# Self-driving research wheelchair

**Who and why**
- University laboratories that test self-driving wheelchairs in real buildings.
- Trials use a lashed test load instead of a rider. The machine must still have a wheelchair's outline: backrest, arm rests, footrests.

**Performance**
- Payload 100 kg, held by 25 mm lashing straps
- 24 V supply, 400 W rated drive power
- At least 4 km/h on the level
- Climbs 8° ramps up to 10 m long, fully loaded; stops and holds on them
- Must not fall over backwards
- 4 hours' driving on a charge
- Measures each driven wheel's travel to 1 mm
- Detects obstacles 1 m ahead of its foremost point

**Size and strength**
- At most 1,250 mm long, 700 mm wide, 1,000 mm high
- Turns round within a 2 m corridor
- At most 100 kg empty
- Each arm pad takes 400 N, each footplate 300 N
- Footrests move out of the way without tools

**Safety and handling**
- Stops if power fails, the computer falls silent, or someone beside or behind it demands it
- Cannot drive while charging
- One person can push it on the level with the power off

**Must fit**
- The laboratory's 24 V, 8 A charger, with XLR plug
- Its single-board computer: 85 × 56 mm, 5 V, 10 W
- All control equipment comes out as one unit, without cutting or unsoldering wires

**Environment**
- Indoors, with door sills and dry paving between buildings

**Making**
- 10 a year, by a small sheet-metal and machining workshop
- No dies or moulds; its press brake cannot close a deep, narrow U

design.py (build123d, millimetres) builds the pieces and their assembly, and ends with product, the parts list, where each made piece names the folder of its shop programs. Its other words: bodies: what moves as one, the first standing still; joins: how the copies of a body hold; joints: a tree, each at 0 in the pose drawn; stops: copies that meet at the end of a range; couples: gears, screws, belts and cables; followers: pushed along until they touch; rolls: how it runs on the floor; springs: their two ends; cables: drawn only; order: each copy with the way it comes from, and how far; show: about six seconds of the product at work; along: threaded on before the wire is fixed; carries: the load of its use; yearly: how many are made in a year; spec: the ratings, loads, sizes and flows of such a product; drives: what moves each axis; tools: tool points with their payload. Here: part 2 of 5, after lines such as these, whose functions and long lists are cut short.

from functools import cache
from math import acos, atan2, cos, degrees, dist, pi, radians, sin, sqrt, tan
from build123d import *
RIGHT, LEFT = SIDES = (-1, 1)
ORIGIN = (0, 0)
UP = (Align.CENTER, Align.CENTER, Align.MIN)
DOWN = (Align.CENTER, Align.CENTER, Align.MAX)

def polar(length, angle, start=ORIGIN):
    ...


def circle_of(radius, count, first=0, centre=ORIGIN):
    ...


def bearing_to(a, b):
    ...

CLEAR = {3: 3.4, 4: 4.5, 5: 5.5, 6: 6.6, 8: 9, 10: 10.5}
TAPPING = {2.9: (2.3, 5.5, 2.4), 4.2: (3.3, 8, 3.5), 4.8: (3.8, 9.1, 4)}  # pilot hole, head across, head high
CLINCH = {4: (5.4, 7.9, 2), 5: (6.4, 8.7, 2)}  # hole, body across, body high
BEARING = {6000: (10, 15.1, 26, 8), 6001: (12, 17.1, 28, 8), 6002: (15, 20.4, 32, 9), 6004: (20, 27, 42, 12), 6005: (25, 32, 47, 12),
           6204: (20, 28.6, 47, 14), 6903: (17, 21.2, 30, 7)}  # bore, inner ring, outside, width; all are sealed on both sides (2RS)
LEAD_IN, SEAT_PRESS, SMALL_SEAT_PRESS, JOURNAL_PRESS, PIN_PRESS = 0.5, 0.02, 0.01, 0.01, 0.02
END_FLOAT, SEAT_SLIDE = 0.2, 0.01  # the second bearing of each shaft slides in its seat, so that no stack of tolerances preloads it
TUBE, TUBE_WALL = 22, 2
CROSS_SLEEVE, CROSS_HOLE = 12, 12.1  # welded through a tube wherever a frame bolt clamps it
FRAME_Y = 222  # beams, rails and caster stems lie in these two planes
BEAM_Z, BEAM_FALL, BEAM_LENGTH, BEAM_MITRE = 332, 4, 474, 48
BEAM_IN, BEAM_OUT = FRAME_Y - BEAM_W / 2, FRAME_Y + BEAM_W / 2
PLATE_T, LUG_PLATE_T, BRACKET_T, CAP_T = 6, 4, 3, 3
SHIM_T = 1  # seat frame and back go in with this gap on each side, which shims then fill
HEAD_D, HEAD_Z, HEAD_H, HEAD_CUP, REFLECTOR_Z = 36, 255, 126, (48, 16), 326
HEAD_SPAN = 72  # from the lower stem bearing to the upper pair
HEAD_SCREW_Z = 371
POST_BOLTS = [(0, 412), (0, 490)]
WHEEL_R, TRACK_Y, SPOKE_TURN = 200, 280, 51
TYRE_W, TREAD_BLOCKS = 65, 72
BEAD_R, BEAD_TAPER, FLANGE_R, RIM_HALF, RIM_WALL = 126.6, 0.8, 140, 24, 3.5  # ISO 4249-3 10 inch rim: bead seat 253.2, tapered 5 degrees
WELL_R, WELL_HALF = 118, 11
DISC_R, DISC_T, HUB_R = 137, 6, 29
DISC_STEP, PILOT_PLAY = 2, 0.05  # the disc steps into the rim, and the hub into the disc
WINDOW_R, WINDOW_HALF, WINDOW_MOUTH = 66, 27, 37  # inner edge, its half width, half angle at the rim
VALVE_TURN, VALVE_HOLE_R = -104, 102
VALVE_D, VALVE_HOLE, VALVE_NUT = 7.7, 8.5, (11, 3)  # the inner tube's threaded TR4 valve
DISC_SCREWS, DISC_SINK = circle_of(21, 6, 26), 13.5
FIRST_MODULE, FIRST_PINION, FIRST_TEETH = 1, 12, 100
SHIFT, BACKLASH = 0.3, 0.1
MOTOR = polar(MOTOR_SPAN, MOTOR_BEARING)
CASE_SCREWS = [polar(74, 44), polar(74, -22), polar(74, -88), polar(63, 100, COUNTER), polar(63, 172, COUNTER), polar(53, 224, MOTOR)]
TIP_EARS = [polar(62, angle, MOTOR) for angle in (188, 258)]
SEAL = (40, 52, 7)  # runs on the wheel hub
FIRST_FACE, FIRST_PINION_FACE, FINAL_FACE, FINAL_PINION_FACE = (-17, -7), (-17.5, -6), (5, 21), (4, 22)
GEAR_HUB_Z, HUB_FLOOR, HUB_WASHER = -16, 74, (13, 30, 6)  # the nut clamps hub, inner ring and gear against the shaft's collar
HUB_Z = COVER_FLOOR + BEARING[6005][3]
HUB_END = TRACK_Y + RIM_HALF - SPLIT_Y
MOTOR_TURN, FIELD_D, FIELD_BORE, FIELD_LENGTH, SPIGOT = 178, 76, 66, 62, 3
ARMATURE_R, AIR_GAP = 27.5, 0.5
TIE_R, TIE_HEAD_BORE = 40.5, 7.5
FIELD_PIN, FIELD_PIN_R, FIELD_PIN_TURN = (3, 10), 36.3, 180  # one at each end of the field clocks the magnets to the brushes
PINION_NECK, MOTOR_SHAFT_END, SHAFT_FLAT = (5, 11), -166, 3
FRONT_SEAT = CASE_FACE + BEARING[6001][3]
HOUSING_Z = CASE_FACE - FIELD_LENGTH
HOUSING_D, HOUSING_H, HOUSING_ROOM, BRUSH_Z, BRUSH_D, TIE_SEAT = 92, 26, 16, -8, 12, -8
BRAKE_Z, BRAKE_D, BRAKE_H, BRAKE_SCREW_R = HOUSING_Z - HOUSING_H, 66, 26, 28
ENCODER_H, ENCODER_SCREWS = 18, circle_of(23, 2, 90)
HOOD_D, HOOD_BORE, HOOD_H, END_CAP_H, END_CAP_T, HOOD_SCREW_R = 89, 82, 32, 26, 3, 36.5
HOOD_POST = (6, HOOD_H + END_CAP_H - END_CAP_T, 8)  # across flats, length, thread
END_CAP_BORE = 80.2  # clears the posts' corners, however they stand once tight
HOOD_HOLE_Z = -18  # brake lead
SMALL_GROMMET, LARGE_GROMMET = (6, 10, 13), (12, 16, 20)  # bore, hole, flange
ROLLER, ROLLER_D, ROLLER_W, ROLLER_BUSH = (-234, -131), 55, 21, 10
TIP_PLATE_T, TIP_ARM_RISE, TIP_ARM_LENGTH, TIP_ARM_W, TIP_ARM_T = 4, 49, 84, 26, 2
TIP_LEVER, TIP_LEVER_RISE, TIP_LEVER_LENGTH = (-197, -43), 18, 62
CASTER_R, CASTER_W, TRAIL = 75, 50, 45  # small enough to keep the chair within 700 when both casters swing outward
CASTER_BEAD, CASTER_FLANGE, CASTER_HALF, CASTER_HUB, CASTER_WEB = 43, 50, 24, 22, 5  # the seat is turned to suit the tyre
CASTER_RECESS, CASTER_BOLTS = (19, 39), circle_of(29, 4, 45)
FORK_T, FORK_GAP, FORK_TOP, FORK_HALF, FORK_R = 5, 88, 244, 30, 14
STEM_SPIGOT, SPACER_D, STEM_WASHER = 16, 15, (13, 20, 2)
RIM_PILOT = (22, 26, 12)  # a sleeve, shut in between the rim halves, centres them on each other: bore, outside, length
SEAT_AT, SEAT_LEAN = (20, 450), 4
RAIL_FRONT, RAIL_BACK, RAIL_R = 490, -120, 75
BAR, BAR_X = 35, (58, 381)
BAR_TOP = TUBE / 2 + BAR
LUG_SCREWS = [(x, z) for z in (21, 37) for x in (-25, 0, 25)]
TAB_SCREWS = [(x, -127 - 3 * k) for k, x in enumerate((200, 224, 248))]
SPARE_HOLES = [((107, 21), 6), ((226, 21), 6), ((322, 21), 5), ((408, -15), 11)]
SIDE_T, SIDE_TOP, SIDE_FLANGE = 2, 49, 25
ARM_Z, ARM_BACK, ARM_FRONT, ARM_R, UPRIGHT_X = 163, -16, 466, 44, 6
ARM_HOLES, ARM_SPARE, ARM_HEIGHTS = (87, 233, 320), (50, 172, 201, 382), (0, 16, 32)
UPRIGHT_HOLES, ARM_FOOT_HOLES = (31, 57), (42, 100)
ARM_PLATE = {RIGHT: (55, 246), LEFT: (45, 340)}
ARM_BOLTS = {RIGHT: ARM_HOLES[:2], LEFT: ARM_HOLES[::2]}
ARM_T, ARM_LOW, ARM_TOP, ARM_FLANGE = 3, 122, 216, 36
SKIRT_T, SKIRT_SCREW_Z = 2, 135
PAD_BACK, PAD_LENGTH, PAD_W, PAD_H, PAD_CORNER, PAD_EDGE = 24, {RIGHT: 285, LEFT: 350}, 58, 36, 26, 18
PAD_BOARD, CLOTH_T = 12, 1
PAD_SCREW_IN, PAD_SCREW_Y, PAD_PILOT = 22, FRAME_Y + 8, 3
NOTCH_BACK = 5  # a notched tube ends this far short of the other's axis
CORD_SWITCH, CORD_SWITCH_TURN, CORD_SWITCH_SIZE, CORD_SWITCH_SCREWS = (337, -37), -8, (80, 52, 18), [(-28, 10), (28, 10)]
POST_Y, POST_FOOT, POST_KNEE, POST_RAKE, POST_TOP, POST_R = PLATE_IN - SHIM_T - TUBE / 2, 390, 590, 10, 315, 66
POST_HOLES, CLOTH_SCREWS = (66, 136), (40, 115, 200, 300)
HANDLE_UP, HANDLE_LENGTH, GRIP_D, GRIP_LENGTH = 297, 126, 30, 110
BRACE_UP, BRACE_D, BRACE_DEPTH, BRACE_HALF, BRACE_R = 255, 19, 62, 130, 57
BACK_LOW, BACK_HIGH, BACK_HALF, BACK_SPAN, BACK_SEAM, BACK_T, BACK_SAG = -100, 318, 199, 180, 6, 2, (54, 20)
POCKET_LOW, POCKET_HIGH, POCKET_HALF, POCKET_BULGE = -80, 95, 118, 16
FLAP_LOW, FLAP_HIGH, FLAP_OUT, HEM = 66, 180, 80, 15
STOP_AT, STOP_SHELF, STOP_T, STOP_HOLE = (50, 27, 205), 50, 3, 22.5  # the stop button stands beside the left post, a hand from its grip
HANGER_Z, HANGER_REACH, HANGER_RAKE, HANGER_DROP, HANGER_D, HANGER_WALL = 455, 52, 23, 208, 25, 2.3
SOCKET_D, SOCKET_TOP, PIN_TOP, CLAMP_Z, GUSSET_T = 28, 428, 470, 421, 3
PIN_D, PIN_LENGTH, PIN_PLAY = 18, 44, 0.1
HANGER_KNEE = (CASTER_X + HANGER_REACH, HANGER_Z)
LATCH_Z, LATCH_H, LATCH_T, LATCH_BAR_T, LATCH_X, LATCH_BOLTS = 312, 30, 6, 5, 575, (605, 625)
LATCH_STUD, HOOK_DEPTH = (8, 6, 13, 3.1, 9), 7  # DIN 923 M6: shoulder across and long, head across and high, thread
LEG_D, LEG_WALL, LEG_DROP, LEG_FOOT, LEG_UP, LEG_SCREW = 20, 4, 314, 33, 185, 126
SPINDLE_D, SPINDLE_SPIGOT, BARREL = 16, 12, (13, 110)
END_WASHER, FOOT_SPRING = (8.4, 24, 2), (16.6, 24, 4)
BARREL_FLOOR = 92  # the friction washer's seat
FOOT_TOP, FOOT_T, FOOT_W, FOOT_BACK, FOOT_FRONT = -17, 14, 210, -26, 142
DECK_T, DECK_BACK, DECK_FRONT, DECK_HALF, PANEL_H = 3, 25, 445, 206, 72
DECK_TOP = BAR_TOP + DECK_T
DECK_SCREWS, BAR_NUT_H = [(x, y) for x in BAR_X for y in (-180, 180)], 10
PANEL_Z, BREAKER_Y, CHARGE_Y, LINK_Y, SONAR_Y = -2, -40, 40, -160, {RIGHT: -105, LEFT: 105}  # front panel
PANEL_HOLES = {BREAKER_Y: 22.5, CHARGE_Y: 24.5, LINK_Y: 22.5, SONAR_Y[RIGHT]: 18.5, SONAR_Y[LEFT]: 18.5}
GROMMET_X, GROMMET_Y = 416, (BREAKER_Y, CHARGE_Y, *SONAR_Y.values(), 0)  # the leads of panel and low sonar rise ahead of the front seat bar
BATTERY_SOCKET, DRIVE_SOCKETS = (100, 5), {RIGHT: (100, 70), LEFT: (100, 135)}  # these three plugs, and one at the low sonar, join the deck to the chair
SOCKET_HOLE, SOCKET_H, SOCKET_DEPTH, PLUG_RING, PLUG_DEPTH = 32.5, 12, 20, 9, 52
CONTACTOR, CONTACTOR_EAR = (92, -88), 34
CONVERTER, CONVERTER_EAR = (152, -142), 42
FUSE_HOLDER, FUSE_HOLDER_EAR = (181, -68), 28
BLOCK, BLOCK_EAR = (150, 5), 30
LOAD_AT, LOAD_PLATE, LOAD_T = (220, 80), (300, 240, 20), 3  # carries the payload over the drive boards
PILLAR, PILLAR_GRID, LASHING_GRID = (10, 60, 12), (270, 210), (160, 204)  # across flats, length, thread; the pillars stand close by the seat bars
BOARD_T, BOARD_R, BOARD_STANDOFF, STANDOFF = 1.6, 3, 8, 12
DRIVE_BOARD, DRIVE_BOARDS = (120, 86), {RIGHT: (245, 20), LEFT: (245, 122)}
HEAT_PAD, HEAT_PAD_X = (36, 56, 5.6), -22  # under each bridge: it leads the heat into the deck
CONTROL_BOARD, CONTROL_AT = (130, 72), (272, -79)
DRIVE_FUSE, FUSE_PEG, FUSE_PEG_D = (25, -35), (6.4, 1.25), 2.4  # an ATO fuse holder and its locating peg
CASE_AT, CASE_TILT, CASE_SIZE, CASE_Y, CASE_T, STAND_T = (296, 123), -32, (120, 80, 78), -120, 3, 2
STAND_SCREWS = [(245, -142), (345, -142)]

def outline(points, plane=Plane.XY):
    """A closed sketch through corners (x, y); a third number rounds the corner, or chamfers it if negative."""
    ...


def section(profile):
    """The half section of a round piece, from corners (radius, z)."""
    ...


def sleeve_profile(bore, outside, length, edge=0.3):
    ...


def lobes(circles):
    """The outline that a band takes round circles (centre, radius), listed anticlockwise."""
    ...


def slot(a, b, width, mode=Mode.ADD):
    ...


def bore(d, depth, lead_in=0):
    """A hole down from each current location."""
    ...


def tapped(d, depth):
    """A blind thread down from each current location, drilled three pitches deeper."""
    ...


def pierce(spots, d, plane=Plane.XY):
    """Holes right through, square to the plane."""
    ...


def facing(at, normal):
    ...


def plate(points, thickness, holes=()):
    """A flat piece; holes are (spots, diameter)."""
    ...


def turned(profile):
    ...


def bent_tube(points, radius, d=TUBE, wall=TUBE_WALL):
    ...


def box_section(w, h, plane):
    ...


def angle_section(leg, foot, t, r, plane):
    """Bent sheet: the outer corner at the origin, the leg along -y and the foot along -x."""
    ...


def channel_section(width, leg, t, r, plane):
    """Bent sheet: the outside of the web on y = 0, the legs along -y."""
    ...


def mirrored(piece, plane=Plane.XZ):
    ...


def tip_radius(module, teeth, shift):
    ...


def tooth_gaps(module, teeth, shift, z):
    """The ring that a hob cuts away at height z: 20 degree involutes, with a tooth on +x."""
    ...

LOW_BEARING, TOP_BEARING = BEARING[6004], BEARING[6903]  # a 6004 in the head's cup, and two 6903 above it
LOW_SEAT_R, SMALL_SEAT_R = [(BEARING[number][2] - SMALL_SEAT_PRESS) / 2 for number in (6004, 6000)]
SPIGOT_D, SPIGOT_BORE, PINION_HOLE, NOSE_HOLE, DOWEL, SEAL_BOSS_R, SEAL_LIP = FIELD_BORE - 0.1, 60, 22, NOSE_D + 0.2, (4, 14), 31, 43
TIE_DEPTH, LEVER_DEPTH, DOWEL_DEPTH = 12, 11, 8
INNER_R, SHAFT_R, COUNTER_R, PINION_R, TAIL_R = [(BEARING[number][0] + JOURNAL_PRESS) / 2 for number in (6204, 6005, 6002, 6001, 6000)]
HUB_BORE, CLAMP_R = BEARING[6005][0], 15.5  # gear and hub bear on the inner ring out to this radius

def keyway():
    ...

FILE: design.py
def make_lip_seal():
    a, b, h = SEAL[0] / 2, SEAL[1] / 2, SEAL[2]
    return turned([(b, 0), (b, h, -0.4), (a + 1.5, h), (a, 2.5), (a, 1.5), (a + 2.5, 1), (a + 2.8, h - 1.5), (b - 1.5, h - 1.5), (b - 1.5, 0)])


# ---------------------------------------------------------------- motor

REAR_SEAT, MOTOR_TIP = HOUSING_Z - HOUSING_ROOM, tip_radius(FIRST_MODULE, FIRST_PINION, SHIFT)
NECK_Z = FIRST_PINION_FACE[0] - PINION_NECK[1]  # the hob runs out in the neck
MOTOR_SHAFT = [(0, MOTOR_SHAFT_END), (4, MOTOR_SHAFT_END, -LEAD_IN), (4, BRAKE_Z + 1), (TAIL_R, BRAKE_Z + 1, -0.3), (TAIL_R, REAR_SEAT),
               (PINION_R, REAR_SEAT, -0.3), (PINION_R, FRONT_SEAT), (MOTOR_TIP, FRONT_SEAT), (MOTOR_TIP, NECK_Z), (PINION_NECK[0], NECK_Z),
               (PINION_NECK[0], FIRST_PINION_FACE[0]), (MOTOR_TIP, FIRST_PINION_FACE[0]), (MOTOR_TIP, FIRST_PINION_FACE[1], -0.3), (0, FIRST_PINION_FACE[1])]


def make_motor_shaft():
    with BuildPart() as piece:
        revolve(section(MOTOR_SHAFT), Axis.Z)
        extrude(tooth_gaps(FIRST_MODULE, FIRST_PINION, SHIFT, FIRST_PINION_FACE[0]), FIRST_PINION_FACE[1] - FIRST_PINION_FACE[0], dir=(0, 0, 1),
                mode=Mode.SUBTRACT)
        with Locations((SHAFT_FLAT, 0, BRAKE_Z - 1)):  # the flat that drives brake disc and encoder
            Box(5, 10, 50, align=(Align.MIN, Align.CENTER, Align.MAX), mode=Mode.SUBTRACT)
    return piece.part


FIELD_NOTCH = polar(FIELD_PIN_R, FIELD_PIN_TURN)


def make_motor_field():
    """Steel tube with two Y30H-2 ferrite magnets, and one notch in each end, on the magnets' axis."""
    with BuildPart() as piece:
        with BuildSketch(Plane.XY.offset(-10)):
            Circle(FIELD_D / 2 - 1)
            Circle(ARMATURE_R + AIR_GAP, mode=Mode.SUBTRACT)
            Rectangle(26, FIELD_D, mode=Mode.SUBTRACT)
        extrude(amount=-46)
        revolve(section([(FIELD_BORE / 2, 0), (FIELD_D / 2, 0), (FIELD_D / 2, -FIELD_LENGTH), (FIELD_BORE / 2, -FIELD_LENGTH)]), Axis.Z)
        with Locations(*[(*FIELD_NOTCH, z) for z in (0, -FIELD_LENGTH)]):
            Box(8, FIELD_PIN[0] + 0.1, 8, mode=Mode.SUBTRACT)
    return piece.part


COMMUTATOR_R = 13


def make_armature():
    """Wound stack with its end turns and commutator; its bore is 0.04 tight on the shaft."""
    with BuildPart() as piece:
        revolve(section([(5.985, 0), (8, 0), (8, -5), (24, -5, 4), (24, -12), (ARMATURE_R, -12), (ARMATURE_R, -54), (24, -54), (24, -60, 4),
                         (COMMUTATOR_R, -60), (COMMUTATOR_R, -76), (5.985, -76)]), Axis.Z)
        with BuildSketch(Plane.XY.offset(-12)):
            with PolarLocations(ARMATURE_R, 12):
                Rectangle(6, 2.5)
        extrude(amount=-42, mode=Mode.SUBTRACT)
    return piece.part


HOOD_SCREWS, TIE_HOLES, BRAKE_SCREWS, HOOD_DEPTH = circle_of(HOOD_SCREW_R, 3, 60), circle_of(TIE_R, 3), circle_of(BRAKE_SCREW_R - 1, 3), 9
TAIL_FLOOR, TAIL_SEAT_R = -HOUSING_ROOM - BEARING[6000][3] - END_FLOAT, (BEARING[6000][2] + SEAT_SLIDE) / 2
BRUSH_HOUSING = [(SPIGOT_BORE / 2 + 1, SPIGOT), (SPIGOT_D / 2, SPIGOT, -LEAD_IN), (SPIGOT_D / 2, 0), (HOUSING_D / 2, 0, -0.8),
                 (HOUSING_D / 2, -HOUSING_H - 1.5), (HOOD_D / 2 + 0.05, -HOUSING_H - 1.5), (HOOD_D / 2 + 0.05, -HOUSING_H), (10, -HOUSING_H),
                 (10, TAIL_FLOOR), (TAIL_SEAT_R, TAIL_FLOOR), (TAIL_SEAT_R, -HOUSING_ROOM, -LEAD_IN), (SPIGOT_BORE / 2 + 1, -HOUSING_ROOM)]


def make_brush_housing():
    with BuildPart() as piece:
        revolve(section(BRUSH_HOUSING), Axis.Z)
        pierce([(0, BRUSH_Z)], BRUSH_D, Plane.XZ)
        pierce(TIE_HOLES, CLEAR[4])
        pierce(BRAKE_SCREWS, 4)
        with Locations(FIELD_NOTCH):
            bore(FIELD_PIN[0] - PIN_PRESS, DOWEL_DEPTH)
        with Locations(*[(*spot, TIE_SEAT) for spot in TIE_HOLES]):
            bore(TIE_HEAD_BORE, HOUSING_H + TIE_SEAT)
        with Locations(*[facing((*spot, -HOUSING_H), (0, 0, -1)) for spot in HOOD_SCREWS]):
            tapped(4, HOOD_DEPTH)
    return piece.part


def make_brush():
    """Knurled holder, sprung carbon and slotted cap; z runs outward from the motor's axis."""
    knurl = BRUSH_D / 2 + 0.045
    with BuildPart() as piece:
        revolve(section([(0, COMMUTATOR_R + 3), (knurl, COMMUTATOR_R + 3, -0.5), (knurl, HOUSING_D / 2), (7.5, HOUSING_D / 2),
                         (7.5, HOUSING_D / 2 + 3, 1), (0, HOUSING_D / 2 + 3)]), Axis.Z)
        with Locations((0, 0, COMMUTATOR_R)):
            Box(8, 6, 3, align=UP)
    return piece.part


def shaft_hole():
    """The motor shaft's end, with its flat."""
    with BuildSketch() as sketch:
        Circle(4.02)
        with Locations((SHAFT_FLAT + 0.02, 0)):
            Rectangle(5, 10, align=(Align.MIN, Align.CENTER), mode=Mode.SUBTRACT)
    return sketch.sketch


def make_brake():
    with BuildPart() as piece:
        revolve(section([(8, 0), (BRAKE_D / 2, 0), (BRAKE_D / 2, -BRAKE_H, -1), (5, -BRAKE_H), (5, -14), (8, -14), (8, -8.1), (23.5, -8.1),
                         (23.5, -2.9), (8, -2.9)]), Axis.Z)
        pierce(BRAKE_SCREWS, CLEAR[4])
        with Locations(*[facing((*spot, -BRAKE_H), (0, 0, -1)) for spot in ENCODER_SCREWS]):
            bore(3, 8)
    return piece.part


def make_brake_disc():
    with BuildPart() as piece:
        revolve(section([(0, -2), (7, -2), (7, -3), (22.5, -3), (22.5, -8), (7, -8), (7, -13), (0, -13)]), Axis.Z)
        extrude(shaft_hole(), 20, both=True, mode=Mode.SUBTRACT)
    return piece.part


def make_encoder():
    with BuildPart() as piece:
        with BuildSketch():
            slot(*ENCODER_SCREWS, 9)
        extrude(amount=-3)
        Cylinder(19, ENCODER_H, align=DOWN)
        revolve(section([(0, 0), (6.5, 0), (6.5, -6.9), (16, -6.9), (16, -8.1), (6.5, -8.1), (6.5, -15), (0, -15)]), Axis.Z, mode=Mode.SUBTRACT)
        pierce(ENCODER_SCREWS, CLEAR[3])
    return piece.part


def make_encoder_disc():
    with BuildPart() as piece:
        revolve(section([(0, -1), (6, -1), (6, -7), (15, -7), (15, -8), (6, -8), (6, -13), (0, -13)]), Axis.Z)
        extrude(shaft_hole(), 20, both=True, mode=Mode.SUBTRACT)
    return piece.part


BRAKE_COVER = [(HOOD_BORE / 2, 0), (HOOD_D / 2, 0, -LEAD_IN), (HOOD_D / 2, -HOOD_H), (HOOD_BORE / 2, -HOOD_H, -LEAD_IN)]
END_CAP = [(END_CAP_BORE / 2, 2), (HOOD_BORE / 2 - 0.05, 2), (HOOD_BORE / 2 - 0.05, 0), (HOOD_D / 2, 0), (HOOD_D / 2, -END_CAP_H, 2),
           (SMALL_GROMMET[1] / 2, -END_CAP_H), (SMALL_GROMMET[1] / 2, END_CAP_T - END_CAP_H), (END_CAP_BORE / 2, END_CAP_T - END_CAP_H)]


def make_brake_cover():
    with BuildPart() as piece:
        revolve(section(BRAKE_COVER), Axis.Z)
        with Locations(facing((HOOD_D / 2, 0, HOOD_HOLE_Z), (1, 0, 0))):
            bore(SMALL_GROMMET[1], 10)
    return piece.part


def hexagon_spacer(d, flats, length, deep):
    with BuildPart() as piece:
        with BuildSketch():
            RegularPolygon(flats / 2, 6, major_radius=False, rotation=30)
        extrude(amount=length)
        Cylinder(d / 2, deep, align=DOWN)
        with Locations((0, 0, length)):
            bore(d, deep)
    return piece.part


def make_hood_post():
    """Stands on the brush housing, so that the end cap comes off by short screws with both drives in place."""
    return hexagon_spacer(4, *HOOD_POST)


def make_end_cap():
    with BuildPart() as piece:
        revolve(section(END_CAP), Axis.Z)
        pierce(HOOD_SCREWS, CLEAR[4])
    return piece.part


# ---------------------------------------------------------------- drive wheels

HUB_DEPTH, HUB_RECESS = 13, HUB_WASHER[1] / 2 + 0.5
WHEEL_HUB = [(HUB_BORE / 2, HUB_Z, -LEAD_IN), (CLAMP_R, HUB_Z), (CLAMP_R, HUB_Z + 1), (SEAL[0] / 2, HUB_Z + 1, -1.5), (SEAL[0] / 2, HUB_FLOOR - 4),
             (HUB_R, HUB_FLOOR + 2), (HUB_R, HUB_END, -LEAD_IN), (HUB_RECESS, HUB_END, -LEAD_IN), (HUB_RECESS, HUB_FLOOR), (HUB_BORE / 2, HUB_FLOOR)]


def make_wheel_hub():
    with BuildPart() as piece:
        revolve(section(WHEEL_HUB), Axis.Z)
        keyway()
        with Locations(*[(*spot, HUB_END) for spot in DISC_SCREWS]):
            tapped(6, HUB_DEPTH)
    return piece.part


def symmetric(half):
    """A whole profile from its half above z = 0."""
    return half + [(r, -z, *rest) for r, z, *rest in half[::-1]]


RIM_BORE_R = BEAD_R - RIM_WALL
STEP_R, PILOT_R = RIM_BORE_R - PILOT_PLAY, HUB_R + PILOT_PLAY
RIM_BED = [(WELL_R, WELL_HALF - 4, 2.5), (BEAD_R - BEAD_TAPER, WELL_HALF, 2), (BEAD_R, RIM_HALF - RIM_WALL, 2.5), (FLANGE_R, RIM_HALF - RIM_WALL)]
RIM = symmetric(RIM_BED + [(FLANGE_R, RIM_HALF, -0.8), (RIM_BORE_R, RIM_HALF, -LEAD_IN), (RIM_BORE_R, WELL_HALF + 4, 2), (WELL_R - RIM_WALL, WELL_HALF - 1, 3)])


def make_rim():
    with BuildPart() as piece:
        revolve(section(RIM), Axis.Z)
        with Locations(facing((*polar(BEAD_R, VALVE_TURN), 0), (*polar(1, VALVE_TURN), 0))):
            bore(VALVE_HOLE, 20)
    return piece.part


def make_spoke_disc():
    mouth = polar(DISC_R, WINDOW_MOUTH)
    beyond = (2 * mouth[0] - WINDOW_R, 2 * mouth[1] - WINDOW_HALF)
    with BuildPart() as piece:
        with BuildSketch():
            Circle(DISC_R)
            with PolarLocations(0, 3, 60):
                add(outline([(WINDOW_R, -WINDOW_HALF, 8), (beyond[0], -beyond[1]), beyond, (WINDOW_R, WINDOW_HALF, 8)]), mode=Mode.SUBTRACT)
        extrude(amount=DISC_T)
        with BuildSketch():
            add(piece.faces().sort_by(Axis.Z)[-1].moved(Pos(0, 0, -DISC_T)))
            Circle(STEP_R, mode=Mode.INTERSECT)
            Circle(PILOT_R, mode=Mode.SUBTRACT)
        extrude(amount=-DISC_STEP)
        pierce([polar(VALVE_HOLE_R, VALVE_TURN)], 12)
        with Locations(*[(*spot, DISC_T) for spot in DISC_SCREWS]):
            CounterSinkHole(CLEAR[6] / 2, DISC_SINK / 2, counter_sink_angle=90)
    return piece.part


def tyre_section(radius, width, bead, flange, half, wall=0):
    """A tyre on its bead seats, between the flanges; with a wall it is hollow."""
    w, belly, bead = width / 2, (radius + flange) / 2 - 2, 0.98 * bead  # the beads are stretched by 2%
    with BuildSketch(Plane.XZ) as sketch:
        with BuildLine():
            Polyline((flange + 0.5, half), (bead + 3, half), (bead, half - 3), (bead, 3 - half), (bead + 3, -half), (flange + 0.5, -half))
            for s in SIDES:
                ThreePointArc((flange + 0.5, s * half), (belly, s * w), (radius - 7, s * (w - 11)))
            ThreePointArc((radius - 7, w - 11), (radius, 0), (radius - 7, 11 - w))
        make_face()
        if wall:
            with Locations((belly - 1, 0)):
                Circle(min(w, radius - belly + 1) - wall, mode=Mode.SUBTRACT)
        with Locations(*[(radius - 7 * (z / (w - 11))**2, z) for z in (-12, -4, 4, 12)]):
            Rectangle(5, 2, mode=Mode.SUBTRACT)  # tread grooves
    return sketch.sketch


def make_tyre():
    with BuildPart() as piece:
        revolve(tyre_section(WHEEL_R, TYRE_W, BEAD_R, FLANGE_R, RIM_HALF - RIM_WALL, 6), Axis.Z)
        with BuildPart(mode=Mode.PRIVATE) as notch:
            extrude(outline([(WHEEL_R, 14.5), (WHEEL_R - 6, 14.5), (WHEEL_R - 9, 20), (WHEEL_R - 15, 29), (WHEEL_R, 29)], Plane.XZ), 2, both=True)
            mirror(about=Plane.XY)
        with PolarLocations(0, TREAD_BLOCKS):
            add(notch.part, mode=Mode.SUBTRACT)
    return piece.part


def make_valve():
    """z runs from the well's floor toward the hub."""
    return turned([(0, -2), (5, -2), (5, 0), (VALVE_D / 2, 0), (VALVE_D / 2, 14), (3.2, 14), (3.2, 16), (3.8, 16), (3.8, 26, 1), (0, 26)])


# ---------------------------------------------------------------- anti-tips

TIP_ARM_TOP, TIP_ARM_LOW, TIP_WEB_X = 13, -9, 33


def make_tip_plate():
    with BuildPart() as piece:
        with BuildSketch():
            add(outline([(-200, -36, 5), (-197, -92, 8), (-56, -94, 8), (-52, -40), (-100, -12), (-128, -12, 8)]))
            with Locations(MOTOR):
                Circle(HOUSING_D / 2 + 2, mode=Mode.SUBTRACT)
            slot(CASE_SCREWS[-1], polar(20, 0, CASE_SCREWS[-1]), 11, Mode.SUBTRACT)  # clears a screw's head
        extrude(amount=TIP_PLATE_T)
        pierce(TIP_EARS, CLEAR[8])
    return piece.part


def make_tip_arm():
    """A channel whose cheeks reach on as the roller's fork; its origin is the roller's axis."""
    with BuildPart() as piece:
        extrude(channel_section(TIP_ARM_W, TIP_ARM_TOP - TIP_ARM_LOW, TIP_ARM_T, TIP_ARM_T, Plane.YZ.shift_origin((0, 0, TIP_ARM_TOP))),
                TIP_ARM_LENGTH, both=True)
        extrude(outline([(-9, TIP_ARM_LOW, 8), (TIP_ARM_LENGTH, TIP_ARM_LOW), (TIP_ARM_LENGTH, TIP_ARM_TOP), (TIP_WEB_X, TIP_ARM_TOP), (TIP_WEB_X, 8),
                         (-9, 8, 8)], Plane.XZ), TIP_ARM_W, both=True, mode=Mode.INTERSECT)
        pierce([ORIGIN], CLEAR[6], Plane.XZ)
    return piece.part


def tube_length(length, start=0, d=TUBE, wall=TUBE_WALL):
    with BuildPart() as piece:
        with BuildSketch(Plane.XY.offset(start)):
            Circle(d / 2)
            Circle(d / 2 - wall, mode=Mode.SUBTRACT)
        extrude(amount=length - start)
    return piece.part


def make_tipping_lever():
    return tube_length(TIP_LEVER_LENGTH)


ROLLER_PROFILE = symmetric([(ROLLER_D / 2, ROLLER_W / 2 - 1.5, 5), (10, ROLLER_W / 2 - 1.5), (10, ROLLER_W / 2), (ROLLER_BUSH / 2 + 0.1, ROLLER_W / 2)])
ROLLER_BUSH_PROFILE = sleeve_profile(6.2, ROLLER_BUSH, TIP_ARM_W - 2 * TIP_ARM_T)


def make_roller():
    return turned(ROLLER_PROFILE)


def make_roller_bush():
    return turned(ROLLER_BUSH_PROFILE)


# ---------------------------------------------------------------- casters

@cache
def make_right_fork_blade():
    """Its origin is the top of the crown. The fork is welded from two blades, as the brake can't close so deep a U"""
    axle = (-TRAIL, CASTER_R - FORK_TOP)
    with BuildPart() as piece:
        extrude(angle_section(200, FORK_GAP / 2 + FORK_T, FORK_T, FORK_R, Plane((0, -FORK_GAP / 2 - FORK_T, 0), x_dir=(0, -1, 0), z_dir=(-1, 0, 0))),
                100, both=True)
        extrude(outline([(FORK_HALF, 0), (-FORK_HALF, 0), (-FORK_HALF, -50, 40), (axle[0] - 21, axle[1] - 6, 14), (axle[0] + 6, axle[1] - 22, 14),
                         (FORK_HALF, -62, 50)], Plane.XZ), FORK_GAP, both=True, mode=Mode.INTERSECT)
        pierce([axle], CLEAR[10], Plane.XZ)
        pierce([ORIGIN], STEM_SPIGOT + 0.2)
    return piece.part


def make_left_fork_blade():
    return mirrored(make_right_fork_blade())


STEM_COLLAR, TOP_PAIR = HEAD_Z - FORK_TOP, HEAD_SPAN + END_FLOAT
STEM_STEP, STEM_NUT = STEM_COLLAR + HEAD_SPAN - 7, STEM_COLLAR + TOP_PAIR + 2 * TOP_BEARING[3]
STEM_R, STEM_TOP_R, STEM_RELIEF = LOW_BEARING[0] / 2 - 0.01, TOP_BEARING[0] / 2 - 0.01, (4.8, STEM_NUT - 1.5, STEM_NUT + 2)
CASTER_STEM = [(0, -FORK_T), (STEM_SPIGOT / 2, -FORK_T, -0.5), (STEM_SPIGOT / 2, 0), (16, 0), (16, STEM_COLLAR - 2, -1), (13, STEM_COLLAR - 2),
               (13, STEM_COLLAR), (STEM_R, STEM_COLLAR, 0.5), (STEM_R, STEM_STEP - 3), (STEM_TOP_R, STEM_STEP), (STEM_TOP_R, STEM_RELIEF[1], -0.3),
               STEM_RELIEF[:2], STEM_RELIEF[::2], (6, STEM_RELIEF[2]), (6, STEM_NUT + 19, -1.2), (0, STEM_NUT + 19)]
SPACER_H = TOP_PAIR - LOW_BEARING[3]
STEM_SPACER = [(10.1, 0, -0.3), (12, 0, -0.3), (12, SPACER_H - 4), (10.5, SPACER_H - 2), (10.5, SPACER_H), (8.6, SPACER_H, -0.3), (8.6, SPACER_H - 6),
               (10.1, SPACER_H - 6)]
HUB_SEAT_Z = CASTER_HUB - BEARING[6000][3]
HUB_SEAT_FLOOR = HUB_SEAT_Z - END_FLOAT / 2  # the bearings stop on their spacer, so that the axle's nut can't preload them
HUB_SPACER = sleeve_profile(10.2, SPACER_D, 2 * HUB_SEAT_Z)
AXLE_SPACER = sleeve_profile(10.2, SPACER_D, FORK_GAP / 2 - CASTER_HUB)
RIM_PILOT_PROFILE, PILOT_SEAT = sleeve_profile(RIM_PILOT[0], RIM_PILOT[1] - PILOT_PLAY, RIM_PILOT[2], LEAD_IN), RIM_PILOT[2] / 2 + END_FLOAT
CASTER_RIM = [(RIM_PILOT[1] / 2, 0, -LEAD_IN), (CASTER_BEAD, 0, -0.5), (CASTER_BEAD, CASTER_HALF - RIM_WALL, 2), (CASTER_FLANGE, CASTER_HALF - RIM_WALL),
              (CASTER_FLANGE, CASTER_HALF, -0.8), (CASTER_RECESS[1], CASTER_HALF), (CASTER_RECESS[1], CASTER_HUB),
              (SMALL_SEAT_R, CASTER_HUB, -LEAD_IN), (SMALL_SEAT_R, HUB_SEAT_FLOOR), (RIM_PILOT[0] / 2, HUB_SEAT_FLOOR),
              (RIM_PILOT[0] / 2, PILOT_SEAT), (RIM_PILOT[1] / 2, PILOT_SEAT)]


def make_caster_stem():
    return turned(CASTER_STEM)


def make_stem_spacer():
    return turned(STEM_SPACER)


def make_rim_pilot():
    return turned(RIM_PILOT_PROFILE)


def make_hub_spacer():
    return turned(HUB_SPACER)


def make_axle_spacer():
    return turned(AXLE_SPACER)


def make_caster_rim():
    """Half of the split rim, with one bearing seat."""
    with BuildPart() as piece:
        revolve(section(CASTER_RIM), Axis.Z)
        with BuildSketch(Plane.XY.offset(CASTER_WEB)):
            Circle(CASTER_RECESS[1])
            Circle(CASTER_RECESS[0], mode=Mode.SUBTRACT)
        extrude(amount=CASTER_HALF, mode=Mode.SUBTRACT)
        pierce(CASTER_BOLTS, CLEAR[6])
    return piece.part


def make_caster_tyre():
    with BuildPart() as piece:
        revolve(tyre_section(CASTER_R, CASTER_W, CASTER_BEAD, CASTER_FLANGE, CASTER_HALF - RIM_WALL), Axis.Z)
    return piece.part


# ---------------------------------------------------------------- seat frame

RAIL_PATH = [(RAIL_FRONT, -FRAME_Y, 0), (RAIL_BACK, -FRAME_Y, 0), (RAIL_BACK, FRAME_Y, 0), (RAIL_FRONT, FRAME_Y, 0)]
ARM_PATH = [(ARM_BACK, 0, ARM_Z), (ARM_FRONT, 0, ARM_Z), (ARM_FRONT, 0, NOTCH_BACK)]


def make_seat_rail():
    """One U: both seat rails and the rear bumper."""
    return bent_tube(RAIL_PATH, RAIL_R)


def notch(at, along, d=TUBE):
    """The fish mouth where a tube meets another."""
    with Locations(facing(at, along)):
        Cylinder(d / 2, 2 * TUBE, mode=Mode.SUBTRACT)


def make_arm_rail():
    with BuildPart() as piece:
        add(bent_tube(ARM_PATH, ARM_R))
        notch((ARM_FRONT, 0, 0), (1, 0, 0))
        pierce([(x, ARM_Z) for x in ARM_HOLES], CROSS_HOLE, Plane.XZ)
        pierce([(x, ARM_Z) for x in ARM_SPARE], CLEAR[6], Plane.XZ)
        pierce([(ARM_FRONT, z) for z in ARM_FOOT_HOLES], CLEAR[5], Plane.XZ)
    return piece.part


def make_arm_upright():
    with BuildPart() as piece:
        add(tube_length(ARM_Z - NOTCH_BACK, NOTCH_BACK))
        notch((0, 0, 0), (1, 0, 0))
        notch((0, 0, ARM_Z), (1, 0, 0))
        pierce([(0, z) for z in UPRIGHT_HOLES], CLEAR[5], Plane.XZ)
    return piece.part


BAR_HALF, BRACKET_IN = BEAM_OUT - LUG_PLATE_T, BEAM_IN + SHIM_T
BAR_NUT = [(3, -BAR_NUT_H), (CROSS_SLEEVE / 2, -BAR_NUT_H, -0.5), (CROSS_SLEEVE / 2, 0, -1.5), (3, 0)]


def make_seat_bar():
    with BuildPart() as piece:
        extrude(box_section(BAR, BAR, Plane.XZ), BAR_HALF, both=True)
        with Locations(*[(0, y, BAR / 2) for x, y in DECK_SCREWS if x == BAR_X[0]]):
            bore(CROSS_HOLE, BAR / 2)
    return piece.part


def make_bar_nut():
    """Takes a deck screw; the weld that holds it in the seat bar fills its chamfer and is dressed flush."""
    return turned(BAR_NUT)


def make_plate_lug():
    return plate([(-34, -4, 4), (34, -4, 4), (34, BAR_TOP - 1.5, 4), (-34, BAR_TOP - 1.5, 4)], LUG_PLATE_T, [(LUG_SCREWS, 4)])


def make_rear_bracket():
    """Its origin is the lower bolt."""
    span = POST_BOLTS[1][1] - POST_BOLTS[0][1]
    return plate([(-26, -16, 10), (26, -16, 10), (34, 40, 10), (16, span + 18, 10), (-26, span + 18, 10)], BRACKET_T, [([ORIGIN, (0, span)], CLEAR[8])])


def make_front_bracket():
    return plate([(-18, -18, 10), (18, -18, 10), (45, 87, 5), (-35, 82, 5)], BRACKET_T, [([ORIGIN], CLEAR[8])])


def side_plate(holes=()):
    """Aluminium, with a top flange and a tab that laps the beam; z = 0 is its inner face."""
    def beam_top(x, below=0):
        return (x, -49 - below - x * tan(radians(SEAT_LEAN + BEAM_FALL)))
    start, end = 20, 443
    with BuildPart() as piece:
        extrude(angle_section(260, SIDE_FLANGE, SIDE_T, SIDE_T, Plane((-20, SIDE_TOP, SIDE_T), x_dir=(0, 0, 1), z_dir=(-1, 0, 0))), 530, dir=(1, 0, 0))
        extrude(outline([(-8, -52, 3), (*beam_top(72), 10), (*beam_top(184), 2), (*beam_top(184, 58), 3), (*beam_top(294, 58), 3),
                         (*beam_top(294), 2), (*beam_top(492), 3), (482, 28, 3), (end, 30, 2),
                         (end, SIDE_TOP), (start, SIDE_TOP), (start, 30, 2), (-8, 26, 3)]), SIDE_FLANGE, both=True, mode=Mode.INTERSECT)
        pierce([(bar + x, z) for bar in BAR_X for x, z in LUG_SCREWS] + list(holes), CLEAR[4])
        pierce(TAB_SCREWS, CLEAR[5])  # wide, for the play between the two welded frames
        for spot, d in SPARE_HOLES:
            pierce([spot], d)
    return piece.part


SWITCH_SPOTS = [tuple((Pos(*CORD_SWITCH) * Rot(0, 0, CORD_SWITCH_TURN) * Pos(*spot)).position)[:2] for spot in CORD_SWITCH_SCREWS]


def make_right_side_plate():
    with BuildPart() as piece:
        add(side_plate(SWITCH_SPOTS))
        pierce([CORD_SWITCH], 10)  # the stop switch's gland
    return piece.part


def make_left_side_plate():
    return mirrored(side_plate())


# ---------------------------------------------------------------- arm rests

def pad_screws(side):
    return [ARM_PLATE[side][0] + PAD_SCREW_IN, ARM_PLATE[side][1] - PAD_SCREW_IN]


def arm_plate(side):
    """Stands against the inside of the arm rail, which lies at -y; the flange carries the pad."""
    back, front = ARM_PLATE[side]
    with BuildPart() as piece:
        extrude(angle_section(ARM_TOP - ARM_LOW, ARM_FLANGE, ARM_T, ARM_T, Plane((back, ARM_T, ARM_TOP), x_dir=(0, 1, 0), z_dir=(1, 0, 0))),
                front - back, dir=(1, 0, 0))
        extrude(outline([(back, ARM_LOW, 6), (front, ARM_LOW, 6), (front, ARM_TOP), (back, ARM_TOP)], Plane.XZ), ARM_FLANGE, both=True, mode=Mode.INTERSECT)
        pierce([(x, ARM_Z + drop) for x in ARM_BOLTS[side] for drop in ARM_HEIGHTS], CLEAR[6], Plane.XZ)
        pierce([(x, SKIRT_SCREW_Z) for x in ARM_BOLTS[side]], CLINCH[5][0], Plane.XZ)
        pierce([(x, FRAME_Y - TUBE / 2 - PAD_SCREW_Y) for x in pad_screws(side)], CLEAR[4])
    return piece.part


def make_right_arm_plate():
    return arm_plate(RIGHT)


def make_left_arm_plate():
    return mirrored(arm_plate(LEFT))


def make_skirt_guard():
    low, high = DECK_TOP + 1, ARM_Z - TUBE / 2 - 3
    return plate([(22, low, 5), (452, low, 5), (452, 82, 15), (312, high, 30), (22, high, 10)], SKIRT_T,
                 [([(x, SKIRT_SCREW_Z) for x in ARM_BOLTS[LEFT]], CLEAR[5])])


def pad_sketch(side, inset=0):
    with BuildSketch() as sketch:
        with Locations((PAD_LENGTH[side] / 2, 0)):
            RectangleRounded(PAD_LENGTH[side] - 2 * inset, PAD_W - 2 * inset, PAD_CORNER - inset)
    return sketch.sketch


def pad_body(side, inset, low):
    """The pad's shape, less inset all round, from the height low up."""
    with BuildPart() as piece:
        extrude(Plane.XY.offset(low) * pad_sketch(side, inset), PAD_H - inset - low)
        fillet(piece.faces().sort_by(Axis.Z)[-1].edges(), PAD_EDGE + CLOTH_T - inset)
    return piece.part

def pad_pilots(side):
    return [(x - PAD_BACK, side * (PAD_SCREW_Y - FRAME_Y)) for x in pad_screws(side)]


def pad_board(side):
    with BuildPart() as piece:
        extrude(pad_sketch(side, CLOTH_T), PAD_BOARD)
        pierce(pad_pilots(side), PAD_PILOT)
    return piece.part


def pad_cover(side):
    with BuildPart() as piece:
        add(pad_body(side, 0, 0))
        add(pad_body(side, CLOTH_T, -1), mode=Mode.SUBTRACT)
    return piece.part


def make_right_pad_board():
    return pad_board(RIGHT)


def make_left_pad_board():
    return pad_board(LEFT)


def make_right_pad_foam():
    return pad_body(RIGHT, CLOTH_T, PAD_BOARD)


def make_left_pad_foam():
    return pad_body(LEFT, CLOTH_T, PAD_BOARD)


def make_right_pad_cover():
    return pad_cover(RIGHT)


def make_left_pad_cover():
    return pad_cover(LEFT)


# ---------------------------------------------------------------- back: the posts' origin is their knee, z along the raked part

def on_lower_post(z):
    x, up = polar(POST_KNEE - z, 270 - POST_RAKE)
    return (x, up)


POST_PATH = [(on_lower_post(POST_FOOT)[0], 0, on_lower_post(POST_FOOT)[1]), (0, 0, 0), (0, 0, POST_TOP)]
BRACE_CORNERS = [(0, -POST_Y), (-BRACE_DEPTH, -BRACE_HALF), (-BRACE_DEPTH, BRACE_HALF), (0, POST_Y)]
BRACE_PATH = [(*spot, 0) for spot in (polar(NOTCH_BACK, bearing_to(*BRACE_CORNERS[:2]), BRACE_CORNERS[0]), *BRACE_CORNERS[1:3],
                                      polar(NOTCH_BACK, bearing_to(*BRACE_CORNERS[:1:-1]), BRACE_CORNERS[3]))]


def make_back_post():
    with BuildPart() as piece:
        add(bent_tube(POST_PATH, POST_R))
        pierce([on_lower_post(z) for _, z in POST_BOLTS], CROSS_HOLE, Plane.XZ)
        pierce([(0, z) for z in POST_HOLES], CLEAR[5], Plane.XZ)
        with Locations(*[facing((TUBE / 2, 0, z), (1, 0, 0)) for z in CLOTH_SCREWS]):
            bore(TAPPING[4.8][0], TUBE / 2)
    return piece.part


def make_push_handle():
    with BuildPart() as piece:
        add(tube_length(HANDLE_LENGTH, NOTCH_BACK))
        notch((0, 0, 0), (1, 0, 0))
    return piece.part


def make_back_brace():
    with BuildPart() as piece:
        add(bent_tube(BRACE_PATH, BRACE_R, BRACE_D))
        for s in SIDES:
            notch((0, s * POST_Y, 0), (0, 0, 1))
    return piece.part


def make_stop_bracket():
    """Lies on the outside of the left post, and is folded outward as a shelf for the stop button."""
    x, out, top = STOP_AT
    back, front, low = x - STOP_SHELF / 2, x + STOP_SHELF / 2, POST_HOLES[0] - 12
    with BuildPart() as piece:
        extrude(angle_section(top, out + 25, STOP_T, STOP_T, Plane((0, 0, top), x_dir=(0, -1, 0), z_dir=(-1, 0, 0))), 100, both=True)
        extrude(outline([(-10, low, 6), (10, low, 6), (14, 110, 30), (front, top - 35, 15), (front, top), (back, top), (back, top - 22, 10),
                         (-10, POST_HOLES[1] + 12, 10)], Plane.XZ), 100, both=True, mode=Mode.INTERSECT)
        extrude(outline([(-20, 0), (front, 0), (front, out + 25, 8), (back, out + 25, 8), (back, 2 * STOP_T), (-20, 2 * STOP_T)]), top, dir=(0, 0, 1),
                mode=Mode.INTERSECT)
        pierce([(0, z) for z in POST_HOLES], CLEAR[5], Plane.XZ)
        pierce([(x, out)], STOP_HOLE)
    return piece.part


def make_grip():
    return turned([(0, 0), (TUBE / 2 - 0.3, 0), (TUBE / 2 - 0.3, 4 - GRIP_LENGTH), (GRIP_D / 2 - 1, 4 - GRIP_LENGTH, 1),
                   (GRIP_D / 2, -GRIP_LENGTH / 2), (GRIP_D / 2, 4, 4), (0, 4)])


def back_sag(x, y):
    """How far the back of the backrest hangs back between the posts."""
    sag = BACK_SAG[0] + (BACK_SAG[1] - BACK_SAG[0]) * (y - BACK_LOW) / (BACK_HIGH - BACK_LOW)
    return BACK_T + sag * cos(pi / 2 * min(abs(x) / (BACK_SPAN - BACK_SEAM), 1) ** 2) ** 2


def backrest_face(x, y):
    return back_sag(x, y) - BACK_T


def pocket_face(x, y):
    """Sewn down along its sides and foot, open at the top."""
    free = max(y - POCKET_LOW - HEM, 0) / (POCKET_HIGH - POCKET_LOW - HEM)
    return back_sag(x, y) + free * POCKET_BULGE * cos(pi / 2 * min(abs(x) / (POCKET_HALF - HEM / 2), 1) ** 2) ** 2


def flap_face(x, y):
    """Sewn down along its top; its lower edge stands off."""
    free = max(FLAP_HIGH - HEM - y, 0) / (FLAP_HIGH - HEM - FLAP_LOW)
    return (1 - free) * back_sag(x, max(y, FLAP_HIGH - HEM)) + free * (FLAP_OUT - 6 * (x / POCKET_HALF) ** 2)


BACKREST = (backrest_face, BACK_SPAN, (BACK_LOW, BACK_HIGH))
POCKET = (pocket_face, POCKET_HALF, (POCKET_LOW, POCKET_LOW + HEM, POCKET_HIGH))
FLAP = (flap_face, POCKET_HALF + 4, (FLAP_LOW, FLAP_HIGH - HEM, FLAP_HIGH))


def cloth(face, half, rows, thickness, count=12):
    """Cloth that lies on face(x, y), lofted through sections at the rows."""
    spots = [half * k / count for k in range(-count, count + 1)]
    with BuildPart() as piece:
        for y in rows:
            with BuildSketch(Plane.XZ.offset(-y)):
                with BuildLine():
                    under, over = [Edge.make_spline([(x, face(x, y) + lift) for x in spots], parameters=spots) for lift in (0, thickness)]
                    add([under, over])
                    Line(under @ 0, over @ 0)
                    Line(under @ 1, over @ 1)
                make_face()
        loft(ruled=True)
    return piece.part


CLOTH_HOLES = [(s * POST_Y, y) for s in SIDES for y in CLOTH_SCREWS]


def make_backrest():
    return cloth(*BACKREST, BACK_T, 30)


def make_back_hem():
    """The strip that is sewn to the backrest's edge and screwed to the post."""
    inner = BACK_SPAN - BACK_SEAM
    return plate([(inner, BACK_LOW, 1), (BACK_HALF, BACK_LOW, 3), (BACK_HALF, BACK_HIGH, 3), (inner, BACK_HIGH, 1)], BACK_T,
                 [([(POST_Y, y) for y in CLOTH_SCREWS], CLEAR[5])])


def make_pocket():
    return cloth(*POCKET, CLOTH_T)


def make_pocket_flap():
    return cloth(*FLAP, CLOTH_T)


# ---------------------------------------------------------------- footrests

POST_SPIGOT, POST_THREAD, HEAD_TOP = 20, 15, HEAD_Z + HEAD_H
POST_SPIGOT_R, SOCKET_LENGTH = TOP_BEARING[2] / 2 - 0.05, SOCKET_TOP - HEAD_TOP
SOCKET_FLOOR, PIN_R = SOCKET_LENGTH - PIN_LENGTH - 1, (PIN_D - PIN_PLAY) / 2
HANGER_POST = [(0, -POST_SPIGOT), (POST_SPIGOT_R, -POST_SPIGOT, -LEAD_IN), (POST_SPIGOT_R, 0), (HEAD_D / 2, 0), (HEAD_D / 2, 5, -1.5), (SOCKET_D / 2, 5),
               (SOCKET_D / 2, SOCKET_LENGTH, -0.5), (PIN_D / 2, SOCKET_LENGTH, -LEAD_IN), (PIN_D / 2, SOCKET_FLOOR), (0, SOCKET_FLOOR)]
HANGER_PIN = [(0, -PIN_LENGTH), (PIN_R, -PIN_LENGTH, -1), (PIN_R, 0), (SOCKET_D / 2, 0, -0.5), (SOCKET_D / 2, PIN_TOP - SOCKET_TOP, 2), (0, PIN_TOP - SOCKET_TOP)]
HANGER_END = polar(HANGER_DROP, HANGER_RAKE - 90, (HANGER_REACH, 0))
HANGER_PATH = [(NOTCH_BACK + 2, 0, 0), (HANGER_REACH, 0, 0), (HANGER_END[0], 0, HANGER_END[1])]
HANGER_HOLES = [LEG_DROP - LEG_SCREW - 20 * k for k in range(3)]  # below the knee, for three leg lengths
HANGER_BOLTS = [Pos(HANGER_REACH, 0, 0) * Rot(0, -HANGER_RAKE, 0) * Pos(0, -HANGER_D / 2, -drop) * Rot(90, 0, 0) for drop in HANGER_HOLES]
HANGER_R = 2 * HANGER_D


def make_hanger_post():
    """Plugs the caster head, and is the socket of the footrest; the clamp lever screws into it."""
    with BuildPart() as piece:
        revolve(section(HANGER_POST), Axis.Z)
        with Locations(facing((POST_SPIGOT_R, 0, HEAD_SCREW_Z - HEAD_TOP), (1, 0, 0))):
            tapped(6, POST_THREAD)
        pierce([(0, CLAMP_Z - HEAD_TOP)], 6, Plane.XZ)  # in both walls, so that one post serves both sides
    return piece.part


def make_hanger_pin():
    return turned(HANGER_PIN)


def make_hanger():
    with BuildPart() as piece:
        add(bent_tube(HANGER_PATH, HANGER_R, HANGER_D, HANGER_WALL))
        notch((0, 0, 0), (0, 0, 1), SOCKET_D)
        with Locations(*HANGER_BOLTS):
            bore(CLEAR[6], HANGER_D + 2)
    return piece.part


def make_hanger_gusset():
    """Fills the corner between the pin's head and the inside of the hanger's bend."""
    centre, r = (HANGER_REACH - HANGER_R * tan(radians(45 - HANGER_RAKE / 2)), -HANGER_R), HANGER_R - HANGER_D / 2
    back, low, tip = SOCKET_D / 2, SOCKET_TOP - HANGER_Z + 1, polar(r, 62, centre)
    with BuildPart() as piece:
        with BuildSketch():
            with BuildLine():
                Polyline(tip, (tip[0] - 2, tip[1] - 3), (back + 4, low), (back, low), (back, -HANGER_D / 2), polar(r, 90, centre))
                RadiusArc(polar(r, 90, centre), tip, r)
            make_face()
        extrude(amount=GUSSET_T)
    return piece.part


def hanger_back(z, gap=0):
    """The back of the hanger, seen from the latch's stud."""
    return (HANGER_KNEE[0] - LATCH_X + (HANGER_Z - LATCH_Z - z) * tan(radians(HANGER_RAKE)) - HANGER_D / 2 / cos(radians(HANGER_RAKE)) - gap, z)


LATCH_HOLES = [(x - LATCH_X, 0) for x in LATCH_BOLTS]


def make_latch_lug():
    """Welded to the back of the hanger."""
    back = LATCH_HOLES[0][0] - 11
    return plate([(back, -LATCH_H / 2, 8), hanger_back(-LATCH_H / 2), hanger_back(LATCH_H / 2), (back, LATCH_H / 2, 8)], LATCH_T, [(LATCH_HOLES, 6)])


def make_latch_bar():
    """Its hook drops over the stud as the footrest goes home; its slots are set once, to take up the play of the weldments."""
    half, top = LATCH_STUD[0] / 2 + 0.3, LATCH_H / 2
    with BuildPart() as piece:
        with BuildSketch():
            add(outline([(-9, -HOOK_DEPTH, 1), (-half, -HOOK_DEPTH, -1.5), (-half, half + 2, 4), (half, half + 2, 4), (half, -HOOK_DEPTH, -1.5),
                         (13, -HOOK_DEPTH, 4), (22, -top, 4), (*hanger_back(-top, 2), 3), (*hanger_back(top, 2), 3), (-9, top, 6)]))
            for x, _ in LATCH_HOLES:
                slot((x - 1.5, 0), (x + 1.5, 0), CLEAR[6], Mode.SUBTRACT)
        extrude(amount=LATCH_BAR_T)
    return piece.part


def make_latch_stud():
    d, length, head, high, deep = LATCH_STUD
    with BuildPart() as piece:
        revolve(section([(0, -deep), (3, -deep, -0.6), (3, 0), (d / 2, 0), (d / 2, length), (head / 2, length), (head / 2, length + high, 1), (0, length + high)]), Axis.Z)
        with Locations((0, 0, length + high)):
            Box(head, 1.6, 1.6, align=DOWN, mode=Mode.SUBTRACT)
    return piece.part


def make_leg_tube():
    with BuildPart() as piece:
        add(tube_length(LEG_UP, -LEG_FOOT, LEG_D, LEG_WALL))
        pierce([ORIGIN], SPINDLE_SPIGOT + 0.1, Plane.YZ)
        pierce([(0, LEG_SCREW)], 6.1, Plane.XZ)
    return piece.part


SPINDLE_SHOULDER = BARREL_FLOOR + FOOT_SPRING[2]
FOOT_SPINDLE = [(0, -LEG_D / 2), (SPINDLE_SPIGOT / 2, -LEG_D / 2, -0.5), (SPINDLE_SPIGOT / 2, LEG_D / 2), (11, LEG_D / 2), (11, BARREL[0]),
                (SPINDLE_D / 2, BARREL[0]), (SPINDLE_D / 2, SPINDLE_SHOULDER, -LEAD_IN),
                (3.15, SPINDLE_SHOULDER), (3.15, SPINDLE_SHOULDER + 2), (4, SPINDLE_SHOULDER + 2), (4, SPINDLE_SHOULDER + 13, -0.85),
                (0, SPINDLE_SHOULDER + 13)]


def make_foot_spindle():
    return turned(FOOT_SPINDLE)


@cache
def make_right_footplate():
    """Turns about x; its hollow heel rests against the foot of the leg tube."""
    low, heel = FOOT_TOP - FOOT_T, LEG_D / 2 - 5
    with BuildPart() as piece:
        extrude(outline([(-11, heel, 2), (BARREL[0], heel), (BARREL[0], -8), (BARREL[1], -8), (FOOT_FRONT, 55, 40), (FOOT_FRONT, FOOT_W, 22),
                         (FOOT_BACK, FOOT_W, 22), (FOOT_BACK, 95, 60), (-11, 25, 20)], Plane.XY.offset(low)), FOOT_T, dir=(0, 0, 1))
        extrude(outline([(-17, low, 8), (46, low), (46, FOOT_TOP), (17, 20, 10), (-17, 20, 10)], Plane.YZ.offset(BARREL[0])), BARREL[1] - BARREL[0],
                dir=(1, 0, 0))
        with BuildSketch(Plane.XY.offset(low)):  # pockets between the ribs
            with Locations((58, 145)), GridLocations(36, 52, 4, 2):
                RectangleRounded(30, 46, 4)
        extrude(amount=FOOT_T - 6, mode=Mode.SUBTRACT)
        with BuildSketch(Plane.XY.offset(FOOT_TOP)):  # tread
            with Locations((58, 132)), GridLocations(12, 1, 12, 1):
                SlotOverall(125, 4, rotation=90)
        extrude(amount=-1.2, mode=Mode.SUBTRACT)
        pierce([ORIGIN], LEG_D)
        pierce([ORIGIN], SPINDLE_D + 0.4, Plane.YZ)
        with Locations(facing((BARREL[1], 0, 0), (1, 0, 0))):
            bore(25, BARREL[1] - BARREL_FLOOR)
    return piece.part


def make_left_footplate():
    return mirrored(make_right_footplate())


def make_clamp_lever():
    """The tip of its M6 stud is the origin."""
    with BuildPart() as piece:
        revolve(section([(0, 0), (3, 0, -0.6), (3, 9), (7, 9), (8, 26, 2), (0, 26)]), Axis.Z)
        with BuildSketch(Plane.XY.offset(16)):
            add(lobes([(ORIGIN, 5), ((56, 0), 8.5)]))
        extrude(amount=8)
    return piece.part


def reflector(length, width, d, facets=1):
    """A strip with a hollow back that lies along a tube of diameter d; z is the tube's axis."""
    with BuildPart() as piece:
        with BuildSketch(Plane.YZ.offset(d / 2 - 4)):
            RectangleRounded(width, length, 4)
        extrude(amount=9)
        chamfer(piece.faces().sort_by(Axis.X)[-1].edges(), 1.5)
        pierce([ORIGIN], d)
        for k in range(1, facets):
            with Locations((d / 2 + 5, 0, length * (k / facets - 0.5))):
                Box(2.4, width, 2, mode=Mode.SUBTRACT)
    return piece.part


def make_side_reflector():
    return reflector(70, 20, HEAD_D)


def make_rear_reflector():
    return reflector(210, 18, TUBE, 10)


def make_tube_plug(d=TUBE, wall=TUBE_WALL):
    ribs = d / 2 - wall + 0.04
    return turned([(0, -8), (ribs, -8, -0.8), (ribs, 0), (d / 2 - 0.2, 0), (d / 2 - 0.2, 3, 2), (0, 3)])


# ---------------------------------------------------------------- deck and equipment

def grid(size, at=ORIGIN):
    return [(at[0] + i * size[0] / 2, at[1] + k * size[1] / 2) for i in SIDES for k in SIDES]


def board_holes(size, at=ORIGIN):
    return grid((size[0] - 10, size[1] - 10), at)


def ears(at, reach):
    return [(at[0], at[1] + s * reach) for s in SIDES]


BOARD_POSTS = [spot for at in DRIVE_BOARDS.values() for spot in board_holes(DRIVE_BOARD, at)] + board_holes(CONTROL_BOARD, CONTROL_AT)
UNIT_SCREWS = ears(CONTACTOR, CONTACTOR_EAR) + ears(CONVERTER, CONVERTER_EAR) + ears(BLOCK, BLOCK_EAR) + ears(FUSE_HOLDER, FUSE_HOLDER_EAR)
STANDOFF_D, UNIT_EAR_T = 4.2, 3
DECK_SOCKETS, DECK_GROMMETS = [BATTERY_SOCKET, *DRIVE_SOCKETS.values()], [(GROMMET_X, y) for y in GROMMET_Y]
PILLARS, LOAD_TOP = grid(PILLAR_GRID, LOAD_AT), DECK_TOP + PILLAR[1] + LOAD_T


def make_deck():
    """Its front edge is folded down as the switch panel."""
    with BuildPart() as piece:
        extrude(angle_section(PANEL_H, DECK_FRONT - DECK_BACK, DECK_T, DECK_T, Plane.XZ.shift_origin((DECK_FRONT, 0, DECK_TOP))), DECK_HALF, both=True)
        extrude(outline([(DECK_BACK, -DECK_HALF, 6), (DECK_FRONT, -DECK_HALF), (DECK_FRONT, DECK_HALF), (DECK_BACK, DECK_HALF, 6)]), PANEL_H,
                both=True, mode=Mode.INTERSECT)
        low = DECK_TOP - PANEL_H
        extrude(outline([(-DECK_HALF, low, 6), (DECK_HALF, low, 6), (DECK_HALF, DECK_TOP), (-DECK_HALF, DECK_TOP)], Plane.YZ), DECK_FRONT, both=True,
                mode=Mode.INTERSECT)
        pierce(DECK_SCREWS + PILLARS, CLEAR[6])
        pierce(DECK_SOCKETS, SOCKET_HOLE)
        pierce(DECK_GROMMETS, LARGE_GROMMET[1])
        pierce(BOARD_POSTS, STANDOFF_D)
        pierce(UNIT_SCREWS + STAND_SCREWS, CLINCH[4][0])
        for y, d in PANEL_HOLES.items():
            pierce([(y, PANEL_Z)], d, Plane.YZ)
    return piece.part


def make_load_plate():
    """A channel that shields the drive boards and the power block; its origin is the middle of its top."""
    length, width, leg = LOAD_PLATE
    with BuildPart() as piece:
        extrude(channel_section(width, leg, LOAD_T, LOAD_T, Plane.YZ), length / 2, both=True)
        pierce(grid(PILLAR_GRID), CLEAR[6])
        with BuildSketch():  # for two lashing straps
            with Locations(*grid(LASHING_GRID)):
                SlotOverall(30, 6)
        extrude(amount=-LOAD_T, mode=Mode.SUBTRACT)
    return piece.part


def make_load_pillar():
    return hexagon_spacer(6, *PILLAR)


def make_heat_pad():
    """Drawn as sold; the board squeezes it by a tenth."""
    return plate([(x, y, 1) for x, y in (grid(HEAT_PAD)[k] for k in (0, 2, 3, 1))], HEAT_PAD[2])


def bare_board(size, pegs=()):
    with BuildPart() as piece:
        with BuildSketch():
            RectangleRounded(*size, BOARD_R)
        extrude(amount=BOARD_T)
        pierce(board_holes(size), 3.2)
        for spot in pegs:
            pierce([spot], FUSE_PEG_D)
    return piece.part


def make_drive_board():
    return bare_board(DRIVE_BOARD, [(DRIVE_FUSE[0] - FUSE_PEG[0], DRIVE_FUSE[1] + FUSE_PEG[1])])


def make_control_board():
    return bare_board(CONTROL_BOARD)


CASE_PLANE = Plane((CASE_AT[0], CASE_Y, CASE_AT[1]), x_dir=(cos(radians(CASE_TILT)), 0, sin(radians(CASE_TILT))), z_dir=(0, -1, 0))
